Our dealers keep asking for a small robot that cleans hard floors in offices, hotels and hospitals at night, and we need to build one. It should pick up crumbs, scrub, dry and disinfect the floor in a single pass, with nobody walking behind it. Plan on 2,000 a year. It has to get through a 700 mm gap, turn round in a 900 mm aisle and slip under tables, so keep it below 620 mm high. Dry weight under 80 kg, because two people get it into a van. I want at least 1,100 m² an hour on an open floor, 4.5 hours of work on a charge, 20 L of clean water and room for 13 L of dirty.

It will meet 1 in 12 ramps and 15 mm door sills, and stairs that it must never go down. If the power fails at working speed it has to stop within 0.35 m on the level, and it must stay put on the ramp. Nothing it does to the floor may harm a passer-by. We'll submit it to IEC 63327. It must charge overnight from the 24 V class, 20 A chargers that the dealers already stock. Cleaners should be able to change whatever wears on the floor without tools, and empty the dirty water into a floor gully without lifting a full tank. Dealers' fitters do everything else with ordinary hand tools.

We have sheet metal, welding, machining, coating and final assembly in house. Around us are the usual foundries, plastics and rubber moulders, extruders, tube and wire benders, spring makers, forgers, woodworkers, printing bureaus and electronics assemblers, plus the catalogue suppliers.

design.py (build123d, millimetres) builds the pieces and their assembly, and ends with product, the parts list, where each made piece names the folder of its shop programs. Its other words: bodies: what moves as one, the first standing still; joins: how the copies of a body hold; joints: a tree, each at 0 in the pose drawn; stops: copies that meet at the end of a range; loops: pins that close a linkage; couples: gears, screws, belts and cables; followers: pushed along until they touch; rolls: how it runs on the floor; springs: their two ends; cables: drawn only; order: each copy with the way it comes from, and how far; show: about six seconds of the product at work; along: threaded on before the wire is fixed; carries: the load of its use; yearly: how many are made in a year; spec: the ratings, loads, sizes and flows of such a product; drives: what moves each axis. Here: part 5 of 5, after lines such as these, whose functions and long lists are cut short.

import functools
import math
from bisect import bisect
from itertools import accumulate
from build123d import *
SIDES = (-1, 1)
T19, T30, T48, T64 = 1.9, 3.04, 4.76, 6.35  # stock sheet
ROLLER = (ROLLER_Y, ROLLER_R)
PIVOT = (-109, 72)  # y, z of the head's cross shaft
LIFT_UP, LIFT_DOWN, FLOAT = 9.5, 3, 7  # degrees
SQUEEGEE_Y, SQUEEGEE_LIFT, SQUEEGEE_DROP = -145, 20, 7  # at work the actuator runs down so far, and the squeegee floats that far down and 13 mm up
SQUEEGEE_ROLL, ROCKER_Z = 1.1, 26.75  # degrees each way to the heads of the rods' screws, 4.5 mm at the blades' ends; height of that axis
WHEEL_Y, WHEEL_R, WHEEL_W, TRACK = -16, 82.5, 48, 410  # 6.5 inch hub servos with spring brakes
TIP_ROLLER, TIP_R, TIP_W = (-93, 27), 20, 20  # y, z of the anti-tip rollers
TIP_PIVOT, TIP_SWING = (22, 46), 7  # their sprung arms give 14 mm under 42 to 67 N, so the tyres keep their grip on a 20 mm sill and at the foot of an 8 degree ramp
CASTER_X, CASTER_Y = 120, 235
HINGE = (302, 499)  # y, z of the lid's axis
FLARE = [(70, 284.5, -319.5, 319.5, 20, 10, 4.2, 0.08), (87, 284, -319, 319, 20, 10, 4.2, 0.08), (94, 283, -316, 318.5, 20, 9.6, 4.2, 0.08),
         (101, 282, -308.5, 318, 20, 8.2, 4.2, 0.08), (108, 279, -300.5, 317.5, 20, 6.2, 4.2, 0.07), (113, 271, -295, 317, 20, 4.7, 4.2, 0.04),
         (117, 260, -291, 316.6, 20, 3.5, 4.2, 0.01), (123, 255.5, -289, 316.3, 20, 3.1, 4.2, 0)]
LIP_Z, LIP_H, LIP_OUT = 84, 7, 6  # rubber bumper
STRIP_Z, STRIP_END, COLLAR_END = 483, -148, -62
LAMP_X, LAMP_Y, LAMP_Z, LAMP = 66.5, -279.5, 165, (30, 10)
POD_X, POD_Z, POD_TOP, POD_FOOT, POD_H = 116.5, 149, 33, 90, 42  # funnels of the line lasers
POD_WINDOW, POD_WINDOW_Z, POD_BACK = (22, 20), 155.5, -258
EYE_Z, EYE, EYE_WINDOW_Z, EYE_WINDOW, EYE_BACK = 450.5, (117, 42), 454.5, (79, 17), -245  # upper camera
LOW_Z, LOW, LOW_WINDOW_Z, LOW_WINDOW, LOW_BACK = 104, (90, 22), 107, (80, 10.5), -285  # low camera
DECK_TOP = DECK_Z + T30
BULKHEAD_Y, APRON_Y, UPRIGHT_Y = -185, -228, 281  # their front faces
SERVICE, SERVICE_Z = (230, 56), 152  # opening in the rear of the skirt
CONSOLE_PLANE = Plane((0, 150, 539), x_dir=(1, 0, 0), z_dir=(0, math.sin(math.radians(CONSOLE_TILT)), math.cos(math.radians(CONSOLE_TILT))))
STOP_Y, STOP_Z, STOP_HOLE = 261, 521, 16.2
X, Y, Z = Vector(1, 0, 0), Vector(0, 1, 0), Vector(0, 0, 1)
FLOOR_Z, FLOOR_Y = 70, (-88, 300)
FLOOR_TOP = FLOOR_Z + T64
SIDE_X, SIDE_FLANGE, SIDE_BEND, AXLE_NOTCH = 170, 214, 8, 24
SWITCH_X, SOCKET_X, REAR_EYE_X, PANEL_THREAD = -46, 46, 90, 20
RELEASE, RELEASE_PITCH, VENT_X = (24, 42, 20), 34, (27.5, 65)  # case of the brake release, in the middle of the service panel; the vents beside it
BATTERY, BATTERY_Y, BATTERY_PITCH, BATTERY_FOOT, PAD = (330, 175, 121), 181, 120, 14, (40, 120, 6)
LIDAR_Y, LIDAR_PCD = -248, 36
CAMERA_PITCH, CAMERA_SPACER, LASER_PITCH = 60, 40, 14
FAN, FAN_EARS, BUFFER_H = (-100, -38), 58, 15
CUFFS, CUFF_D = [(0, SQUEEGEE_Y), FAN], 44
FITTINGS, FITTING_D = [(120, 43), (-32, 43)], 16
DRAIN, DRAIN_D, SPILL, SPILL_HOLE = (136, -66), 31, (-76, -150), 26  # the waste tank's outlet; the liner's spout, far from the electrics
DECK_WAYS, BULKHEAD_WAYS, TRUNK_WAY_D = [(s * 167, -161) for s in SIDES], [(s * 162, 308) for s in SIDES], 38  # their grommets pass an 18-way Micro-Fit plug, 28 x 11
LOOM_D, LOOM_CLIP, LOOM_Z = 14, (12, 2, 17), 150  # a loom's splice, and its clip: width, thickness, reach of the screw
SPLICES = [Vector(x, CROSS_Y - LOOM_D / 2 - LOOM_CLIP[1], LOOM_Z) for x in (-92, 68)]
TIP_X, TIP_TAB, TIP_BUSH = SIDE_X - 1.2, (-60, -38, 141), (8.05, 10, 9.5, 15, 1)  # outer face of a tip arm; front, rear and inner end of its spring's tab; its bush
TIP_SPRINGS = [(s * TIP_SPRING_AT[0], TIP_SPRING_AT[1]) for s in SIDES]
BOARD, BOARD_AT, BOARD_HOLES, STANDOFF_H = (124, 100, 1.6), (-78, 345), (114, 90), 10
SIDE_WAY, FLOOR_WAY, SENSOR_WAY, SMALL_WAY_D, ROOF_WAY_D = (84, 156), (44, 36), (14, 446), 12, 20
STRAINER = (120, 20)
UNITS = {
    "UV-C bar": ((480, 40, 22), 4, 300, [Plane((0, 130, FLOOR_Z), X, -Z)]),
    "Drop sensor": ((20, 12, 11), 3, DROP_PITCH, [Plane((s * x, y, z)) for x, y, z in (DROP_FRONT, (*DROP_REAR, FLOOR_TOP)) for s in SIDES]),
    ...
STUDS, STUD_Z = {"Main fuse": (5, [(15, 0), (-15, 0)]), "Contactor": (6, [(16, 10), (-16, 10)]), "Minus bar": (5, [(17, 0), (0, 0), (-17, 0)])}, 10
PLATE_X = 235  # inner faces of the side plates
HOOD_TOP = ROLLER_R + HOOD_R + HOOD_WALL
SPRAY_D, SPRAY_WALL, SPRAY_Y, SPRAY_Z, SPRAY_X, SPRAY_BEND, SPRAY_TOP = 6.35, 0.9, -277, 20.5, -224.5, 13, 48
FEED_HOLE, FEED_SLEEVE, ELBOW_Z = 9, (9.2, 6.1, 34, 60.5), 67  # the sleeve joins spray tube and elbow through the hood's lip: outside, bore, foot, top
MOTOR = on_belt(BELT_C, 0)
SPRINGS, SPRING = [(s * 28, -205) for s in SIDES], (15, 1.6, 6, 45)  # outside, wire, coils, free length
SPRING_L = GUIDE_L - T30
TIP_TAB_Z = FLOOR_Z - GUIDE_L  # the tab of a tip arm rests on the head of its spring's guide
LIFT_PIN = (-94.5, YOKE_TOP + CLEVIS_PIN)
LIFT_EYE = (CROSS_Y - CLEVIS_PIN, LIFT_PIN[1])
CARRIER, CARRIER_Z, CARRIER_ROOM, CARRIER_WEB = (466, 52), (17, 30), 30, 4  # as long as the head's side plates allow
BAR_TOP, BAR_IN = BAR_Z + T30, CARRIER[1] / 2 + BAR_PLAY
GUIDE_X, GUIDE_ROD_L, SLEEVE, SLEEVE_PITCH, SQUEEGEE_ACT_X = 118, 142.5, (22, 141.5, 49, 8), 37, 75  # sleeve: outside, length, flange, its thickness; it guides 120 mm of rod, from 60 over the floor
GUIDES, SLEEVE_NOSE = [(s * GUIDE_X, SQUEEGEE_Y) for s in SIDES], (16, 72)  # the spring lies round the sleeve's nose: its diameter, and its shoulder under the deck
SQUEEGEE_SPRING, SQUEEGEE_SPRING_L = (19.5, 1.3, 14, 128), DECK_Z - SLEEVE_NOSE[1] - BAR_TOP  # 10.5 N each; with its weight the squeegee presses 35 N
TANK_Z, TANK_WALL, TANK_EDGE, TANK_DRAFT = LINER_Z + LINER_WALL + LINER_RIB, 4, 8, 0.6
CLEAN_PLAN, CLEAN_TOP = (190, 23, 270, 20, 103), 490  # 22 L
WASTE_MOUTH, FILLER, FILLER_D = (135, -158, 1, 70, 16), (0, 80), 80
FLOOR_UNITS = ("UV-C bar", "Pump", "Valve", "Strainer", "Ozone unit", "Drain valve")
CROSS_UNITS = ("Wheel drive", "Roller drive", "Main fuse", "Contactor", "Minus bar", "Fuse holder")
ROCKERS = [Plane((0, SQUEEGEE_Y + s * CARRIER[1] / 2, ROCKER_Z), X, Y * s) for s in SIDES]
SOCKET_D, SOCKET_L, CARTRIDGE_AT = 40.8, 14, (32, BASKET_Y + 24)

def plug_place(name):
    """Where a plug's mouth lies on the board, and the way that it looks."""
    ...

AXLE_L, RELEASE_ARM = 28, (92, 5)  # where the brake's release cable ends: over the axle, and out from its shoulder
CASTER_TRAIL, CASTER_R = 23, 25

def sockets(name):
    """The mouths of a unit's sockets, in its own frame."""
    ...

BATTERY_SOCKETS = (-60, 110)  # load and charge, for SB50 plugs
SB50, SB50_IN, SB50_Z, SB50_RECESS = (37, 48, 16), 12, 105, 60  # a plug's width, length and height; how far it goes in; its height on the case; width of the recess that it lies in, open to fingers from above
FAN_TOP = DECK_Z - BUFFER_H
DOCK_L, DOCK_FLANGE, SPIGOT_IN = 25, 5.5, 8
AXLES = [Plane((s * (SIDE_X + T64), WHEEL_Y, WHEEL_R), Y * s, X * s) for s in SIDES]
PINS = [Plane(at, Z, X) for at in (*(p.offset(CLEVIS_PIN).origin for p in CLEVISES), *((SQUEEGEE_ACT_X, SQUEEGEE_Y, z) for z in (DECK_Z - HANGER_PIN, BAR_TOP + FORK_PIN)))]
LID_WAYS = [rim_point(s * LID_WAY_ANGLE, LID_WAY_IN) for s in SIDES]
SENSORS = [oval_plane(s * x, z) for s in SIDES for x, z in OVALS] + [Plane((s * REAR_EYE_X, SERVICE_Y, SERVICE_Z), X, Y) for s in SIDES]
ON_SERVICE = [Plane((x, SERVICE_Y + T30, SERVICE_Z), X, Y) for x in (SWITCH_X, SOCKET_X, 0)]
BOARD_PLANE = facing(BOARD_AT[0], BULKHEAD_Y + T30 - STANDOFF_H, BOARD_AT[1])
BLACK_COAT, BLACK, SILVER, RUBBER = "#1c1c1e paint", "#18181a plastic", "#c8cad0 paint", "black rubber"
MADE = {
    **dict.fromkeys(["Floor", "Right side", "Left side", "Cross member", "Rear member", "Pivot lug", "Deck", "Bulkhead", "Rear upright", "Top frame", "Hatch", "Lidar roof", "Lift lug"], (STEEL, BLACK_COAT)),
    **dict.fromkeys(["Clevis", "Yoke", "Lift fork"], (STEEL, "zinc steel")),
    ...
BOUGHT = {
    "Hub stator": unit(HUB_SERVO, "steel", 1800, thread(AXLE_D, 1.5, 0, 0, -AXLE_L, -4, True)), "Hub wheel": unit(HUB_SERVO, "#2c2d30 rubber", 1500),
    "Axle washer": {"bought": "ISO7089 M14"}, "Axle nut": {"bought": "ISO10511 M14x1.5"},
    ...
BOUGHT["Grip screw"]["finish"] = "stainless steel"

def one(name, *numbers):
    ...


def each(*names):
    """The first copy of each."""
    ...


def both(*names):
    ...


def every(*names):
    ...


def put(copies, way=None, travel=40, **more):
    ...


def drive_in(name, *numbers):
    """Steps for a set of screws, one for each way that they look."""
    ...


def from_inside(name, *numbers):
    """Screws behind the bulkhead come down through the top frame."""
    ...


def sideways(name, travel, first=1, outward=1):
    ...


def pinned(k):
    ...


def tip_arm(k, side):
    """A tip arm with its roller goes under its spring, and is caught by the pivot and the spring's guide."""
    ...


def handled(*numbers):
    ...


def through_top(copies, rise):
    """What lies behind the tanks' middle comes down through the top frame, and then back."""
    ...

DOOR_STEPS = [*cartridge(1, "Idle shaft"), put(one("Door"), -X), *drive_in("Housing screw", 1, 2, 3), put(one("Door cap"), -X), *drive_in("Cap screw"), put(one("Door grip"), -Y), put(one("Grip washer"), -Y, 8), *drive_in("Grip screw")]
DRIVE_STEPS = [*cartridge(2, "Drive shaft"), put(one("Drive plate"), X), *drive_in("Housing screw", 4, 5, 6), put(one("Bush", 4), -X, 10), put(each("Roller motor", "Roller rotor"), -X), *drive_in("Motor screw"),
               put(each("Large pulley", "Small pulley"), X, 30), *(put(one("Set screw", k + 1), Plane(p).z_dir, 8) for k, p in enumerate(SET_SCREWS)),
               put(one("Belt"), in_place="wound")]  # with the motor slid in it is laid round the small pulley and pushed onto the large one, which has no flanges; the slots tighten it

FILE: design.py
HEAD_STEPS = [
    {"group": "drive end", "steps": DRIVE_STEPS}, {"group": "idle end", "steps": [put(one("Idle plate")), put(both("Dowel"), -X, 8)]},
    {"group": "yoke", "steps": [put(one("Yoke")), put(one("Clevis"), Z), *drive_in("Clevis screw"), put(both("Clevis nut"), -Z, 30)]},
    put(one("Hood")), put(both("Spring"), Z), put(["@yoke"], Z, 70), put(both("Spring guide"), Z, 55), put(both("Guide nut"), -Z, 14),
    put(one("Feed sleeve"), -Z, 40), put(one("Spray tube"), -Z, 55), put(["@drive end"], X, 100), *drive_in("Drive plate screw"), put(one("Tube plug"), X, 10), put(one("Belt case"), X), *drive_in("Case screw"),
    put(["@idle end"], -X), *drive_in("Idle plate screw"), put(one("Bush", 3), X, 10), put(one("Head face"), Z, 60), *drive_in("Face screw"),
    put(one("Tube elbow"), Z, 25), put(one("Brush"), -X, 480),
]
SQUEEGEE_STEPS = [
    {"group": "carrier", "steps": [put(one("Carrier")), put(both("End seal"), -Z), put(one("Pipe gasket", 3), Z, 10)]},
    put(one("Guide bar")), put(one("Riser"), Z), put(both("Guide rod"), Z), *drive_in("Rod screw"), put(one("Lift fork"), Z), *drive_in("Fork screw"),
    put(["@carrier"], -Z, 25), *(put(one("Rocker pin", k), p.z_dir, 12) for k, p in enumerate(ROCKERS, 1)),
    put(both("Squeegee spring"), Z, 155),
]
BODY_STEPS = [
    {"group": "low eye", "steps": [put(one("Low bezel")), put(one("Low camera"), Y), *drive_in("Low camera screw")]},
    {"group": "skirt", "steps": [put(one("Skirt")), put(one("Safety edge"), Z, 130), put(one("Bumper"), in_place="opened"),  # it is stretched over the strip
                                 put(["@low eye"], Y, 50), put(both("Front drop sensor"), -Z, 20), *drive_in("Front drop screw")]},
    {"group": "strip", "steps": [put(one("Light strip")), put(one("LED tape"), -Z, 20)]},
    put(one("Deck")), put(both("Lift lug"), -Z, 10), put(each("Bulkhead", "Rear upright"), Z), put(one("Top frame"), Z),
    put(one("Grommet") + both("Trunk grommet", "Lid grommet"), Z, 12), put(one("Trunk grommet", 3, 4) + one("Small grommet", 1, 2, 3), Y, 12),
    put(one("Standoff", 1, 2, 3, 4), Y, 14), put(both("Cuff", "Tank dock") + one("Drain dock"), Z), put(both("Pipe gasket"), Z), put(both("Guide sleeve"), -Z), *drive_in("Sleeve screw"), put(one("Sleeve nut", 1, 2, 3, 4), -Z, 145),
    put(one("Buffer", 1, 2, 3), -Z, 10), *drive_in("Buffer screw"), put(one("Blower"), -Z), *drive_in("Blower screw"),
    put(one("Actuator", 2) + one("Actuator rod", 2), -Z), *pinned(3),
    {"group": "roof", "steps": [put(one("Lidar roof")), put(one("Roof grommet"), Z, 10)]}, put(one("Lidar"), Z), *drive_in("Lidar screw"), put(["@roof"], -Y, 100), *drive_in("Roof screw"),
    put(both("Line laser", "Sonar") + each("Computer", "Control board"), -Y), *(step for name in ("Laser screw", "Sonar screw", "Computer screw", "Board screw") for step in drive_in(name)),
    put(both("Camera spacer"), -Y), put(one("Upper camera"), -Y), *drive_in("Camera screw"), put(one("Range sensor", 5, 6), -Y, 20),
    put(["@skirt"], -Z, 200), *drive_in("Skirt screw"), put(each("Key switch", "Charge socket"), Y), put(both("Panel nut"), -Y, 25), put(one("Socket cap"), in_place="opened"),
    put(each("Release case", "Release handle"), Y, 30), *drive_in("Release screw"), put(one("Collar"), -Y, 250), *drive_in("Collar screw"),
    put(one("Upper shell"), Z, 300), *drive_in("Shell screw"), put(one("Camera bezel"), -Y), put(["@strip"], -Y, 160), *drive_in("Strip screw"), put(one("Lid seal"), Z, 10),
    put(both("Handle spacer"), Y, 22), put(one("Push handle"), Y, 10), *drive_in("Push handle screw"),
]
PANEL_STEPS = [put(one("Front panel")), *(put(one("Range sensor", k + 1), -p.z_dir, 20) for k, p in enumerate(SENSORS[:4])), put(both("Lamp lens"), Y, 15), put(both("Lamp"), Y, 15)]
ORDER = [
    put(one("Floor")), put(each("Cross member", "Rear member"), Z), put(both("Pivot lug"), -Y), put(one("Right side"), X), put(one("Left side"), -X),
    *sideways("Bush", 10), *sideways("Bush", 10, 5, -1), *sideways("Chassis grommet", 12), put(one("Floor grommet"), Z, 12),
    *({"group": f"wheel {k}", "steps": [put(one("Hub stator", k) + one("Hub wheel", k)), put(one("Axle washer", k), -p.z_dir, 25), put(one("Axle nut", k), -p.z_dir, 22)]} for k, p in enumerate(AXLES, 1)),
    *(put([f"@wheel {k}"], -Z, 110) for k in (1, 2)),
    *(put([f"Caster {part}-{k}" for part in ("plate", "fork", "wheel")], -Z) for k in (1, 2)), *drive_in("Caster screw"),
    *tip_arm(1, "Left"), *tip_arm(2, "Right"),
    put(one("UV-C bar"), -Z), put(both("Drop sensor"), Z), *drive_in("Drop sensor screw"), put(one("Clevis", 2), -Y), *drive_in("Rear clevis screw"),
    put(each("Pump", "Valve", "Strainer", "Ozone unit", "Drain valve"), Z, 110), *drive_in("Unit screw", *range(1, 2 * len(FLOOR_UNITS) + 1)), put(one("UV curtain"), -Z, 30),
    put(each(*CROSS_UNITS), Y), put(every("Unit screw")[2 * len(FLOOR_UNITS):], path=[[0, 60, 0], [0, 0, 150]]), put(both("Loom clip"), -Y, 20), *drive_in("Clip screw"),
    {"group": "head", "steps": HEAD_STEPS}, put(["@head"], path=[[0, 0, -10], [0, -120, 0]]), put(both("Spacer"), -Z), put(one("Pivot shaft"), -X, 495), put(both("Shaft clip"), -Z, 14),
    put(each("Actuator", "Actuator rod"), Z, 70), *pinned(2), *pinned(1),
    {"group": "body", "steps": BODY_STEPS}, put(["@body"], Z, 200), *drive_in("Deck screw"),
    # The trunks are drawn through their grommets and plugged into the board while the front is open.
    {"group": "panel", "steps": PANEL_STEPS}, put(["@panel"], -Y, 180), *from_inside("Panel screw", 1, 2, 3, 4), put(each("Right band", "Left band"), -Y, 140), *from_inside("Band screw", 1, 2, 3, 4),
    {"group": "squeegee", "steps": SQUEEGEE_STEPS}, put(["@squeegee"], -Z, 195),
    put(one("Clevis pin", 4), path=[[-33, 0, 0], [0, 0, -10], [0, 60, 0], [0, 0, -60]]), put(one("Pin clip", 4), path=[[0, 0, -10], [0, 60, 0], [0, 0, -60]]),
    put(each("Front blade", "Rear blade"), -X, 530), put(both("Thumb screw"), path=[[0, 0, 8], [-90, 0, 0]]),  # blades and door go in from the side, as in service
    {"group": "door", "steps": DOOR_STEPS}, put(["@door"], -X, 100), put(both("Door knob"), -X, 8),
    through_top(one("Battery"), 140), {"group": "hatch", "steps": [put(one("Hatch")), put(both("Battery pad"), -Z, 10)]}, through_top(["@hatch"], 15),
    *(through_top(one("Hatch screw", k), 15) for k in (1, 2, 3, 4)),
    put(one("Liner"), Z, 300), *(put(copies, path=[[0, -s * 50, 0], [0, 0, 300]]) for k, s in enumerate(SIDES) for copies in (one("Level sensor", k + 1), one("Level screw", 2 * k + 1, 2 * k + 2))),
    {"group": "clean tank", "steps": [put(one("Clean tank")), put(both("Tank fitting"), -Z, 10), put(one("Filler cap"), Z, 12), *handled(3)]}, put(["@clean tank"], Z, 320),
    {"group": "waste tank", "steps": [put(one("Waste tank")), put(both("Standpipe"), -Z, 275), put(one("Float cage"), Z, 100), put(one("Drain outlet"), -Z, 10), *handled(1, 2)]}, put(["@waste tank"], Z, 300),
    {"group": "basket", "steps": [put(one("Basket")), put(one("Silver cartridge"), Z, 160), put(one("Basket knob"), X, 12)]}, put(["@basket"], path=[[0, 0, SOCKET_L + 2], [0, 12, 0], [0, 0, 200]]),
    {"group": "tank lid", "steps": [put(one("Tank lid")), put(one("Tank gasket"), -Z, 12)]}, put(["@tank lid"], Z),
    {"group": "lid", "steps": [put(one("Lid")), put(one("Display"), CONSOLE_PLANE.z_dir, 20), put(each("Lid pull", "Stop button"), Z, 30), put(one("Button nut"), -Z, 30),
                               *(put(one("Hinge leaf", k) + one("Hinge arm", k), -Z) for k in (1, 2)), *drive_in("Lid screw")]},
    put(["@lid"], Z, 50), *drive_in("Hinge screw"),
]


def lead(d, *route, finish=RUBBER):
    """A cable in straight runs with round corners. A body's name holds for the points after it."""
    body, points = "frame", []
    for item in route:
        if isinstance(item, str):
            body = item
        else:
            points.append((body, Vector(item)))
    runs = [b - a for (_, a), (_, b) in zip(points, points[1:])]
    room = [run.length * (0.9 if k in (0, len(runs) - 1) else 0.48) for k, run in enumerate(runs)]
    through = [(*points[0], runs[0])]
    for k, (body, corner) in enumerate(points[1:-1]):
        reach = min(room[k], room[k + 1], 5 * d)
        through += [(body, corner + runs[k + side].normalized() * reach * (2 * side - 1), runs[k + side]) for side in (0, 1)]
    through.append((*points[-1], runs[-1]))
    return {"d": d, "finish": finish, "through": [[body, [round(v, 1) for v in p], [round(v, 3) for v in way.normalized()]] for body, p, way in through]}


def out_of(name, k=0, reach=24, copy=0):
    """The floor of a unit's socket, and a point in front of it."""
    x, y, z = sockets(name)[k]
    return [UNITS[name][3][copy].from_local_coords((x, y + math.copysign(1, y) * d, z)) for d in (-4, reach)]


def into(*socket, **more):
    return out_of(*socket, **more)[::-1]


def on_stud(name, k, way):
    """Where a lead leaves the ring lug on a stud, along way."""
    m, spots = STUDS[name]
    return UNITS[name][3][0].from_local_coords((*spots[k], STUD_Z + 3.5)) + way * m


def branch(side, k, reach=24):
    """One of a loom's ten leads, five up and five down: where it leaves the splice, and a point beyond."""
    at, up, aside = SPLICES[(side + 1) // 2], 1 if k < 5 else -1, k % 5 - 2
    return [at + Vector(2.2 * aside, 3 * (k % 5 % 2) - 1, 8 * up), at + Vector(12 * aside, 0, (13 + reach) * up)]


def on_board(name, reach=20):
    u, v, way = plug_place(name)
    return [BOARD_PLANE.from_local_coords(Vector(u, v, BOARD[2] + 3) + way * d) for d in (-2, reach)]


def behind(k, reach=12):
    return [SENSORS[k].from_local_coords((0, 0, -11 - d)) for d in (0, reach)]


def trunk(side):
    """From the front of the cross member through deck and bulkhead."""
    (x, y), (u, z) = DECK_WAYS[(side + 1) // 2], BULKHEAD_WAYS[(side + 1) // 2]
    return [(side * 162, 3, 177), (side * 162, y, 171), (x, y, 221), (side * 170, -152, 261), (u + side * 2, -152, z)]


def to_rear(aside):
    """From under the left splice, through the left side and along it."""
    return [(-140, 24 - aside, 124), (-146, 26 - aside, 194), (-152, 79 + aside, 192), (-158, 79 + aside, 152), (-190, 79 + aside, 151), (-186 - aside, 276, 138), (-152, 285 + aside, 134)]


def to_lid(side):
    """Along the tanks, round a loop of slack, up through the top frame's grommet, and in a bow to the tunnel behind the hinge arm's bosses."""
    x, y, _ = LID_WAYS[(side + 1) // 2]
    return [(side * 204, -110, 330), (side * 208, 160, 420), (side * 200, 205, 420), (side * 192, 226, 365), (x, y, 385), (x, y, 506),
            (side * 150, 236, 506), (side * 126, 236, 506), (side * 108, 276, 503.5), "lid", (side * 20, 276, 503.5)]


def release_cable(side):
    """From the handle on the service panel, round the chassis, to a brake's release arm."""
    x, z = side * (SIDE_X + T64 + RELEASE_ARM[1]), WHEEL_R + RELEASE_ARM[0]
    return lead(5, (side * RELEASE[0] / 2, 289, 168), (side * 150, 289, 170), (side * 190, 262, 174), (side * 190, 120, z), (x, 50, z), (x, WHEEL_Y + 9, z))


DROP_TOPS = [p.from_local_coords((0, 0, UNITS["Drop sensor"][0][2])) for p in UNITS["Drop sensor"][3]]
BATTERY_PLUG = (BATTERY_Y - BATTERY[1] / 2 + SB50[1], FLOOR_TOP + SB50_Z)
WATER, POWER = "#d8e4ec plastic", "#c83c20 rubber"
# Rails:
#   25.6 V, 40 A: battery > main fuse > contactor > wheel drive (2 x 15 A peak) and roller drive (15 A peak), and back over the minus bar; 6 and 4 mm2, with ring lugs on the studs.
#   25.6 V, 7.5 A: contactor > fan fuse > suction fan (4 A), and back through the left loom.
#   25.6 V, 10 A: main fuse > branch fuse > left loom > key switch > left trunk > control board, and back through that loom to the minus bar.
#   29.2 V, 20 A: charge socket > the battery's own input, whose diode leaves the socket's contacts dead, and back to the socket; two leads of 4 mm2.
#   On the board: 25.6 V, 2 A fuse to computer, lamps and LED tape; 5 V, 2 A for sensors; 3.3 V for logic;
#   25.6 V, 4 A fuse > stop button > the actuators (0.94 A limit each), and the contactor's coil, brakes, pump, valve, drain valve, ozone and UV-C (a 1 A resettable fuse each).
#   From the computer: 12 V for lidar and display, 5 V for cameras and line lasers.
# Each side has one loom. Its trunk has 18 wires and a Micro-Fit plug at the board; in the clip on the cross member crimped splices share supplies and buses among branches, which end in their units' plugs.
# The lid's two leads need 13 mm more when it is open. Each has that in its bow, and 60 mm more in the loop under its grommet.
# Leads and hoses are held by cable ties, and hoses by clips on their barbs
# Drivers and inputs:
#   Hub motors and their encoders: wheel drive. Roller motor and its Hall sensors: roller drive. Both drives: CAN, through the trunks.
#   The handle on the service panel frees both by Bowden cables, with no power; the robot is then pushed by the strap on its back.
#   Inhibit (right trunk): the charger plug's pilot contact or the handle's switch pulls it low, and gates on the board then keep contactor and brakes off. The board also reads the battery's voltage.
#   Lift actuator (left trunk) and squeegee actuator (right trunk): the board's two H-bridges; their 5 V position signals are divided to 3 V.
#   Ozone (left trunk), pump, valve, drain valve, UV-C and contactor coil (right trunk): the board's MOSFET switches, whose gates have 5 V drivers. Fan: its own driver, with a pulled-down PWM line (left trunk).
#   Ranging, ultrasonic and level sensors: addressed nodes of the board's biased RS-485 bus, with a TVS array at each plug. Lidar, cameras, line lasers, display: the computer.
#   Drop sensors (front: own plugs; rear: left trunk) and the bumper's switch strip (left trunk): an input each; any of them, or a broken lead, stops travel and UV-C.
#   Lidar, cameras and sonars keep the robot off obstacles, and within 0.3 m of one it creeps, save for the frame of an empty doorway.
#   The valve shuts and the head starts to rise 0.5 m before each turn, where the brush sweeps wider than the blades. The head also rises before a ramp's foot, and UV-C goes off at sills, ramp feet and halts.
#   Stop button: one channel drops contactor, brakes and every load but computer and lights; the other is read by the board, which then also switches them off and checks that the rail is dead.
CABLES = [
    lead(5, (BATTERY_SOCKETS[0] - 8, *BATTERY_PLUG), (BATTERY_SOCKETS[0] - 8, 68, BATTERY_PLUG[1]), (-78, 70, 125), on_stud("Main fuse", 0, Z), finish=POWER),
    lead(5, (BATTERY_SOCKETS[0] + 8, *BATTERY_PLUG), (BATTERY_SOCKETS[0] + 8, 68, BATTERY_PLUG[1]), on_stud("Minus bar", 0, Z)),
    lead(5, on_stud("Main fuse", 1, Z), (-46, 70, 113), on_stud("Contactor", 0, -X), finish=POWER),
    lead(4, on_stud("Contactor", 1, X), (52, 68, 113), (52, 68, 190), *(p - X * 4 for p in into("Wheel drive", 2)), finish=POWER),
    lead(4, on_stud("Minus bar", 2, Z), (-24, 72, 196), (40, 79, 197), *(p + X * 4 for p in into("Wheel drive", 2, 31))),
    lead(4, on_stud("Contactor", 1, Z) + Y * 3, (34, 86, 140), (30, 86, 191), (-40, 84, 192), *(p - X * 4 for p in into("Roller drive", 0, 29)), finish=POWER),
    lead(4, on_stud("Minus bar", 1, Z), (-39, 68, 188), *(p + X * 4 for p in into("Roller drive", 0))),
    lead(3, on_stud("Minus bar", 1, Z) - Y * 1.5, (-44, 62, 184), (-58, 42, 186), *branch(-1, 4, 16)[::-1]),
    lead(3, on_stud("Contactor", 0, Z), (-5, 70, 134), *into("Fuse holder", 3, 10), finish=POWER),
    lead(3, on_stud("Contactor", 1, Z), (25, 68, 134), *into("Fuse holder", 2, 10), finish=POWER),
    lead(3, *out_of("Fuse holder", 1, 12), (-24, 58, 191), (-64, 44, 194), *branch(-1, 4, 28)[::-1], finish=POWER),
    lead(3, *out_of("Fuse holder", 0, 14), (10, 30, 194), (-50, 14, 193), (-44, 8, 130), (FAN[0] + 32, FAN[1] + 27, 130), finish=POWER),
    *(lead(LOOM_D - 1, p - Z * 8, p + Z * 8) for p in SPLICES),
    *(release_cable(s) for s in SIDES),
    lead(2.5, *branch(1, 3, 30), (146, 86, 194), (162, 87, 151), (192, 87, 150), (184, 279, 143), (60, 281, 140), (SOCKET_X, 285, SERVICE_Z - 8.5)),
    lead(2.5, (SOCKET_X - 3, 285, SERVICE_Z - 8), (30, 288, 138), (RELEASE[0] / 2, 289, 138)),
    lead(4, (SOCKET_X + 8.5, 283, SERVICE_Z), (188, 283, 156), (196, *SIDE_WAY), (160, SIDE_WAY[0], 160), (150, 82, 181), (125, 80, 172),
         (BATTERY_SOCKETS[1] - 8, 83, BATTERY_PLUG[1]), (BATTERY_SOCKETS[1] - 8, *BATTERY_PLUG), finish=POWER),
    lead(4, (SOCKET_X + 7, 283, SERVICE_Z + 5), (188, 283, 162), (189, 86, 157), (159, 91, 155), (154, 91, 180), (BATTERY_SOCKETS[1] + 8, 76, BATTERY_PLUG[1]), (BATTERY_SOCKETS[1] + 8, *BATTERY_PLUG)),
    lead(4, *branch(-1, 1), (-150, 86, 186), (-160, 87, 158), (-196, *SIDE_WAY), (-188, 283, 156), (SWITCH_X - 8.5, 283, SERVICE_Z)),
    lead(5, *out_of("Wheel drive", 0), (158, 32, 194), (158, 12, 140), (150, -8, 118), (112, -22, 100), (112, WHEEL_Y + 1.4, WHEEL_R), (SIDE_X + T64 - AXLE_L, WHEEL_Y + 1.4, WHEEL_R)),
    lead(5, *out_of("Wheel drive", 1, 28), (100, 44, 200), (-58, 32, 182), (-156, 31, 202), (-150, 20, 134), (-126, 8, 112), (-134, WHEEL_Y + 4, WHEEL_R), (AXLE_L - SIDE_X - T64, WHEEL_Y + 1.4, WHEEL_R)),
    lead(2.5, *branch(-1, 5, 14), (-140, 4, 120), (-138, WHEEL_Y - 1, WHEEL_R), (AXLE_L - SIDE_X - T64, WHEEL_Y - 2.6, WHEEL_R)),
    lead(2.5, *branch(1, 9, 10), (98, 0, 128), (132, WHEEL_Y - 8, 122), (134, WHEEL_Y - 2.6, WHEEL_R), (SIDE_X + T64 - AXLE_L, WHEEL_Y - 2.6, WHEEL_R)),
    lead(5, *out_of("Roller drive", 2), (-133, 22, 182), (-132, 16, 112), (-54, 4, 124), (56, -50, 130), (112, -92, 138), "head", (155, -118, 138), (155, MOTOR[0] + 14, MOTOR[1] + 24.8)),
    lead(3, *branch(-1, 2), *into("Roller drive", 1)),
    lead(3, *branch(1, 2), *into("Wheel drive", 3, 20)),
    lead(3, *branch(1, 0), (44, 82, 184), (10, 82, 146), *into("Contactor", 0, 12)),
    lead(7, *branch(-1, 0, 30), *trunk(-1), (-165, -203, 311), on_board("Left trunk")[0]),
    lead(7, *branch(1, 4, 23), *trunk(1), (163, -232, 305), (120, -234, 270), (5, -230, 270), (18, -194, 321), on_board("Right trunk")[0]),
    lead(4, *branch(-1, 3, 20), (-44, 8, 172), (-36, -50, 170), "lift actuator", (-13, -46, 169.5)),
    lead(4, *branch(1, 1, 20), (58, -20, 176), (70, -80, 140), (SQUEEGEE_ACT_X, -106, 135)),
    lead(2.5, *branch(-1, 6, 16), (FAN[0], FAN[1] + 42, 122)),
    lead(3, *branch(-1, 8, 10), (-80, 36, FLOOR_TOP + 34)),
    lead(3, *branch(1, 7, 28), (68, 34, 104)),
    lead(3, *branch(1, 6, 14), (22, 26, 118), (5, 5, 111)),
    lead(3, *branch(1, 5, 30), (*FLOOR_WAY, 100), (*FLOOR_WAY, 58), *into("UV-C bar")),
    lead(3, *branch(1, 8, 10), (92, -30, 134), (104, -92, 126), (DRAIN[0] - 15, DRAIN[1] - 30, FLOOR_TOP + 28)),
    *(lead(2.5, *on_board(f"{side} drop", 16), (-4 + k, -199, 274), (-4 + k, -199, 170), (s * 72, -262, 128), (s * 110, -284, 109), (s * 186, -290, 102), DROP_TOPS[k] + Vector(0, 5, 7), DROP_TOPS[k])
      for k, (side, s) in enumerate(zip(("Left", "Right"), SIDES))),
    lead(3, *branch(-1, 7, 12), *to_rear(0), DROP_TOPS[2]),
    lead(2.5, DROP_TOPS[2] + X * 5, (-136, 288, 102), (136, 288, 102), DROP_TOPS[3]),
    lead(2.5, *branch(-1, 9, 26), *to_rear(4), (-124, 296, 106), (0, 296, LIP_Z), (0, FLARE[1][3], LIP_Z)),
    lead(3, *branch(1, 3), (150, 78, 190), (162, 80, 157), (194, 80, 153), (186, 282, 150), (112, 283, 150), behind(5)[0]),
    lead(3, behind(5)[0], (80, 281, 134), (-80, 281, 134), behind(4)[0]),
    lead(4, *on_board("Computer", 28), (12, -200, 436), *into("Computer", 8, 31)),
    lead(3, *out_of("Computer", 5, 14), (4, -207, 271), (4, -207, 226), (0, LIDAR_Y + 24.5, 216)),
    lead(3, *out_of("Computer", 4, 20), (40, -203, 262), (1, -198, 280), (1, -198, 177), (0, -262, 150), (0, LOW_BACK + 6, LOW_WINDOW_Z + 7.5)),
    lead(3, *out_of("Computer", 3, 24), (40, -208, 258), (4, -202, 272), (4, -202, 180), (60, -242, 158), (POD_X - 15.5, -243, POD_WINDOW_Z)),

    lead(3, (POD_X - 15.5, -243, 150), (15.5 - POD_X, -243, 150)),
    lead(3, *out_of("Computer", 7, 36), (0, -204, 441), (0, -206, EYE_WINDOW_Z), (0, BULKHEAD_Y - CAMERA_SPACER, EYE_WINDOW_Z)),
    lead(4, *out_of("Computer", 0, 26), (170, -206, 262), (174, -204, 314), (174, -165, 314), *to_lid(1), (26, 240, 505), (30, 208, 504), (30, 200, 520.6)),
    lead(4, *on_board("Stop button", 18), (-164, -204, 316), (-178, -160, 314), *to_lid(-1), (-5.5, STOP_Y, 500)),
    lead(2.5, *on_board("Clean level", 24), (-166, -202, 300), (-166, -165, 300), (-204, -105, 290), (-210, 190, 280), (-172, 264, 280), (-110, 279, 280), *into("Level sensor", 0, 18, 1)),
    lead(2.5, *on_board("Waste level", 28), (SENSOR_WAY[0] - 2, -201, SENSOR_WAY[1]), (SENSOR_WAY[0] - 2, -172, SENSOR_WAY[1]), out_of("Level sensor")[0]),
    lead(2.5, *on_board("LED tape", 40), (-100, -215, 470), (-100, -239.2, STRIP_Z + 4)),
    lead(2.5, *on_board("Left ovals", 14), (-138, -216, 400), *behind(0)[::-1]),
    lead(2.5, *on_board("Right ovals", 18), (0, -228, 410), (130, -226, 385), *behind(2)[::-1]),
    *(lead(2.5, SENSORS[k].from_local_coords((0, -7, -8)), (s * 172, -218, 316), SENSORS[k + 1].from_local_coords((-s * 17, 0, -8))) for k, s in ((0, -1), (2, 1))),
    lead(2.5, *on_board("Sonars", 24), *into("Sonar", 0, 20)),
    lead(2.5, *out_of("Sonar", 1, 16), *into("Sonar", 0, 16, 1)),
    lead(2.5, *on_board("Lamps", 14), (-4, -206, 272), (-3, -206, 182), (-LAMP_X, -255, LAMP_Z), (-LAMP_X, LAMP_Y + 6.5, LAMP_Z)),
    lead(2.5, (17 - LAMP_X, LAMP_Y + 4, LAMP_Z), (LAMP_X - 17, LAMP_Y + 4, LAMP_Z)),
    # Water: clean tank > strainer > pump > valve > spray tube. Ozone: generator > clean tank. Waste: tank > drain valve > a floor gully or pan under the robot.
    lead(8, (*FITTINGS[0], DECK_TOP - DOCK_L), (*STRAINER, FLOOR_TOP + 63), finish=WATER),
    lead(8, (STRAINER[0], STRAINER[1] - 25, FLOOR_TOP + 34), (124, -46, FLOOR_TOP + 34), (100, -50, FLOOR_TOP + 34), finish=WATER),
    lead(8, (36, -50, FLOOR_TOP + 34), (-50, -50, FLOOR_TOP + 34), (-50, 44, 88), (5, 44, FLOOR_TOP + 11), (5, 14, FLOOR_TOP + 11), finish=WATER),
    lead(8, (5, -38, FLOOR_TOP + 11), (5, -64, FLOOR_TOP + 11), (-58, -66, 92), (-84, -101, 108), (-150, -120, 112), "head", (-160, -235, 98), (-174, -280, 69), (SPRAY_X + 20, SPRAY_Y, ELBOW_Z), finish=BLACK),
    lead(6, (-63, 36, 100), (FITTINGS[1][0], 38, 100), (*FITTINGS[1], DECK_TOP - DOCK_L), finish=WATER),
    lead(25, (*DRAIN, DECK_TOP - DOCK_L), (*DRAIN, FLOOR_TOP + 62), finish=WATER),
]

LIFT_ARM, LIFT_REACH = Vector(LIFT_PIN) - Vector(PIVOT), Vector(LIFT_EYE) - Vector(PIVOT)
STROKE = [round((LIFT_REACH - LIFT_ARM.rotate(Axis.Z, -a)).length - (LIFT_REACH - LIFT_ARM).length, 1) for a in (LIFT_UP - 0.1, 0.1 - LIFT_DOWN)]


def joint(name, on, moves, at, axis, kind="hinge", **more):
    return {"name": name, "type": kind, "on": on, "moves": moves, "at": list(at), "axis": list(axis), **more}


product = {
    "name": "Autonomous floor scrubber",
    "yearly": 2000,
    "pieces": {**{name: {"folder": name.lower().replace(" ", "_"), "material": material, "finish": finish} for name, (material, finish) in MADE.items()}, **BOUGHT},
    "bodies": {
        "frame": one("Floor"),
        **{f"{side} {body}": one(piece, k) for k, side in ((1, "left"), (2, "right")) for body, piece in (("wheel", "Hub wheel"), ("fork", "Caster fork"), ("caster", "Caster wheel"), ("tip roller", "Tip roller"))},
        **{f"{side.lower()} tip arm": [f"{side} tip arm-1", *(f"{name}-{k}" for name in ("Tip bush", "Tip axle", "Tip nut", "Tip spring"))] for k, side in ((1, "Left"), (2, "Right"))},
        "release handle": one("Release handle"),
        "yoke": each("Yoke", "Clevis", "Clevis pin", "Pin clip") + both("Clevis screw", "Clevis nut"),
        "lift actuator": one("Actuator"),
        "lift rod": one("Actuator rod"),
        "head": each("Hood", "Spray tube", "Tube plug", "Feed sleeve", "Tube elbow", "Drive plate", "Idle plate", "Door", "Door grip", "Grip washer", "Door cap", "Head face", "Roller motor", "Belt", "Belt case")
                + both("Spring", "Spring guide", "Guide nut", "Bearing housing", "Outer ring", "Lip seal", "Dowel", "Door knob") + one("Bush", 3, 4)
                + every("Drive plate screw", "Idle plate screw", "Housing screw", "Motor screw", "Case screw", "Cap screw", "Grip screw", "Face screw"),
        "roller": each("Brush", "Idle shaft", "Drive shaft", "Large pulley", "Set screw") + both("Inner ring", "Circlip", "Hub", "Drive pin"),
        "roller rotor": each("Roller rotor", "Small pulley") + one("Set screw", 2),
        "squeegee": each("Guide bar", "Riser", "Lift fork") + both("Guide rod", "Rod screw", "Squeegee spring", "Fork screw"),
        "carrier": each("Carrier", "Front blade", "Rear blade") + both("End seal", "Thumb screw", "Rocker pin") + one("Pipe gasket", 3),
        "squeegee actuator": one("Actuator", 2),
        "squeegee rod": ["Actuator rod-2", "Clevis pin-4", "Pin clip-4"],
        "lid": each("Lid", "Display", "Lid pull", "Stop button", "Button nut") + both("Hinge arm") + every("Lid screw"),
    },
    "joins": [
        *([*each(a, b), "weld"] for a, b in (("Floor", "Cross member"), ("Floor", "Right side"), ("Floor", "Left side"), ("Cross member", "Right side"), ("Cross member", "Left side"), ("Deck", "Bulkhead"),
                                             ("Deck", "Rear upright"), ("Bulkhead", "Top frame"), ("Rear upright", "Top frame"), ("Guide bar", "Riser"))),
        *(["Rear member-1", b, "weld"] for b in each("Floor", "Right side", "Left side")),
        *([a, "Floor-1", "weld"] for a in both("Pivot lug")),
        *([a, "Deck-1", "weld"] for a in both("Lift lug")),
        *([f"Tip bush-{k}", arm, "press"] for k, arm in enumerate(each("Left tip arm", "Right tip arm"), 1)),
        ["Socket cap-1", "Charge socket-1", "press"],
        *([pipe, "Waste tank-1", "weld"] for pipe in both("Standpipe")),
        *([f"Bush-{k}", seat, "press"] for k, seat in enumerate(each("Left side", "Right side", "Idle plate", "Drive plate") + both("Pivot lug"), 1)),
        *([f"{a}-{k}", f"{b}-{k}", "press"] for k in (1, 2) for a, b in (("Outer ring", "Bearing housing"), ("Lip seal", "Bearing housing"), ("Drive pin", "Hub"))),
        *([f"Inner ring-{k}", f"{shaft}-1", "press"] for k, shaft in enumerate(("Idle shaft", "Drive shaft"), 1)),
        *([a, f"{b}-1", "press"] for copies, b in ((one("Standoff", 1, 2, 3, 4), "Bulkhead"), (both("Cuff"), "Deck"), (both("Tank fitting") + one("Filler cap"), "Clean tank"), (one("Tube plug"), "Spray tube")) for a in copies),
        *(["Feed sleeve-1", b, "press"] for b in each("Hood", "Spray tube", "Tube elbow")),  # 14 mm on the tube, 12 on the barb
        *([a, "Idle plate-1", "press"] for a in both("Dowel")),
        *([a, "Carrier-1", "press"] for a in both("End seal")),
        ["Drain outlet-1", "Waste tank-1", "press"],
        *([f"Rivet nut-{k}", "Waste tank-1" if k < 5 else "Clean tank-1", "crimp"] for k in range(1, 7)),
        ["Lid pull-1", "Lid-1", "snap"],
        ["Float cage-1", "Standpipe-2", "clamp"],
        # Ranging sensors, display and both bezels are held by sealing tape, which a blade parts
        *([a, f"{b}-1", "glue"] for copies, b in ((each("Bumper", "Safety edge", "Low bezel"), "Skirt"), (one("UV curtain"), "UV-C bar"), (each("Camera bezel", "Lid seal"), "Upper shell"), (both("Lamp lens") + one("Range sensor", 1, 2, 3, 4), "Front panel"),
                                                  (one("Range sensor", 5, 6), "Deck"), (one("LED tape"), "Light strip"), (one("Display"), "Lid"), (one("Pipe gasket", 3), "Carrier"), (one("Tank gasket"), "Tank lid"), (both("Battery pad"), "Hatch")) for a in copies),
        *([f"{a}-{k}", f"{b}-{k}", "glue"] for k in (1, 2) for a, b in (("Lamp", "Lamp lens"), ("Pipe gasket", "Cuff"))),
        *([*each(a, b), "rests"] for a, b in (("Liner", "Deck"), ("Liner", "Hatch"), ("Clean tank", "Liner"), ("Waste tank", "Liner"), ("Tank gasket", "Waste tank"), ("Silver cartridge", "Basket"))),
    ],
    "joints": [
        *(item for side, s in zip(("left", "right"), SIDES) for item in (
            joint(f"{side} wheel", "frame", f"{side} wheel", (s * TRACK / 2, WHEEL_Y, WHEEL_R), X),
            joint(f"{side} swivel", "frame", f"{side} fork", (s * CASTER_X, CASTER_Y, FLOOR_Z - 6), Z),
            joint(f"{side} caster", f"{side} fork", f"{side} caster", (s * CASTER_X, CASTER_Y + CASTER_TRAIL, CASTER_R), X),
            joint(f"{side} tip arm", "frame", f"{side} tip arm", (s * TIP_X, *TIP_PIVOT), -X, range=[0, TIP_SWING]),
            joint(f"{side} tip roller", f"{side} tip arm", f"{side} tip roller", (s * (TIP_X - T30 - TIP_W / 2), *TIP_ROLLER), X))),
        joint("brake release", "frame", "release handle", ON_SERVICE[2].origin, Y, range=[0, 90], holds_by=each("Release case", "Release handle")),
        joint("lift swing", "frame", "lift actuator", (0, *LIFT_EYE), X, range=[-2, 2]),
        joint("head lift", "lift actuator", "lift rod", (0, LIFT_EYE[0] - 80, LIFT_EYE[1]), -Y, "slide", range=STROKE),
        joint("yoke", "frame", "yoke", (0, *PIVOT), -X, range=[-LIFT_DOWN, LIFT_UP]),
        joint("float", "yoke", "head", (0, *PIVOT), -X, range=[0, FLOAT]),
        joint("roller", "head", "roller", (0, *ROLLER), X),
        joint("roller rotor", "head", "roller rotor", (PLATE_X, *MOTOR), X),
        joint("squeegee swing", "frame", "squeegee actuator", PINS[2].origin, X, range=[-1, 1]),
        joint("squeegee lift", "squeegee actuator", "squeegee rod", (SQUEEGEE_ACT_X, SQUEEGEE_Y, 100), Z, "slide", range=[-SQUEEGEE_DROP, SQUEEGEE_LIFT]),
        joint("squeegee guide", "frame", "squeegee", (GUIDE_X, SQUEEGEE_Y, 150), Z, "slide", range=[-SQUEEGEE_DROP, SQUEEGEE_LIFT]),
        joint("squeegee roll", "squeegee", "carrier", (0, SQUEEGEE_Y, ROCKER_Z), Y, range=[-SQUEEGEE_ROLL, SQUEEGEE_ROLL], holds_by="load", after={"squeegee lift": SQUEEGEE_DROP}),
        joint("lid", "frame", "lid", (0, *HINGE), -X, range=[0, 90], holds_by=["Hinge leaf-1", "Hinge arm-1"]),
    ],
    "loops": [{"between": ["lift rod", "yoke"], "at": list(PINS[0].origin), "axis": [1, 0, 0]},
              {"between": ["squeegee", "squeegee rod"], "type": "slot", "along": [0, 0, 1], "at": list(PINS[3].origin), "axis": [1, 0, 0]}],
    "followers": [{"joint": "squeegee guide", "between": ["Lift fork-1", "Clevis pin-4"], "toward": -1}],
    "stops": [*({"joint": "float", "at": at, "between": ["Spring guide-1", "Yoke-1"]} for at in (0, FLOAT)),
              *({"joint": "squeegee roll", "at": -s * SQUEEGEE_ROLL, "between": ["Carrier-1", f"Rod screw-{k}"]} for k, s in enumerate(SIDES, 1)),
              *({"joint": f"{side.lower()} tip arm", "at": at, "between": [f"{side} tip arm-1", other]} for k, side in ((3, "Left"), (4, "Right")) for at, other in ((0, f"Spring guide-{k}"), (TIP_SWING, "Floor-1")))],
    "springs": [{"copy": f"Spring-{k}", "from": ["head", [x, y, HOOD_TOP]], "to": ["yoke", [x, y, HOOD_TOP + SPRING_L]]} for k, (x, y) in enumerate(SPRINGS, 1)]
               + [{"copy": f"Squeegee spring-{k}", "from": ["squeegee", [x, y, BAR_TOP]], "to": ["frame", [x, y, BAR_TOP + SQUEEGEE_SPRING_L]]} for k, (x, y) in enumerate(GUIDES, 1)]
               + [{"copy": f"Tip spring-{k}", "from": [f"{side} tip arm", [x, y, TIP_TAB_Z + T30]], "to": ["frame", [x, y, FLOOR_Z]]} for k, side, (x, y) in zip((1, 2), ("left", "right"), TIP_SPRINGS)],
    "couples": [{"follows": "roller rotor", "drive": "roller", "between": ["Small pulley-1", "Large pulley-1"], "belt": "Belt-1"}],
    "rolls": {"along": [0, -1, 0], "wheels": [[f"{side} {name}", f"{piece}-{k}"] for k, side in ((1, "left"), (2, "right")) for name, piece in (("wheel", "Hub wheel"), ("caster", "Caster wheel"))]},
    "drives": [
        *({"joint": f"{side} wheel", "by": [f"Hub stator-{k}", f"Hub wheel-{k}"], "rated": 6.5, "peak": 13, "speed": 560, "brake": True} for k, side in ((1, "left"), (2, "right"))),
        {"joint": "roller", "by": each("Roller motor", "Roller rotor"), "rated": 1.4, "peak": 2.8, "speed": 5000},
        *({"joint": name, "by": [f"Actuator-{k}", f"Actuator rod-{k}"], "rated": 500, "peak": 600, "speed": 7} for k, name in ((1, "head lift"), (2, "squeegee lift"))),
    ],
    "carries": [{"on": ["Clean tank-1"], "newtons": 216}, {"on": ["Waste tank-1"], "newtons": 147}],
    "cables": CABLES,
    "order": ORDER,
    "show": [
        {"move": {"lid": 90, "head lift": STROKE[0], "squeegee lift": SQUEEGEE_LIFT}, "seconds": 1.2},
        {"move": {"lid": 0}, "seconds": 0.8},
        {"light": True, "move": {"roll": 200}, "seconds": 0.8},
        {"move": {"head lift": 0, "squeegee lift": 0, "roller": 360}, "seconds": 1},
        {"move": {"roll": 900, "roller": 2520}, "seconds": 2.5, "steady": True},
    ],
    "spec": {"size": [650, 580, 550], "grams": 70000, "volts": 25.6, "watts": 270, "run_hours": 4.5,
             "flows": [{"of": "air", "in": [*CUFFS[0], CARRIER_Z[1] - 2], "out": [*FAN, FAN_TOP - 100], "bore": 25},
                       {"of": "water", "in": [*FILLER, CLEAN_TOP - 12], "out": [*FITTINGS[0], DECK_TOP - DOCK_L + 3], "bore": 4},
                       {"of": "water", "in": [*DRAIN, TANK_Z + 30], "out": [*DRAIN, DECK_TOP - DOCK_L + 3], "bore": 19}]},
}
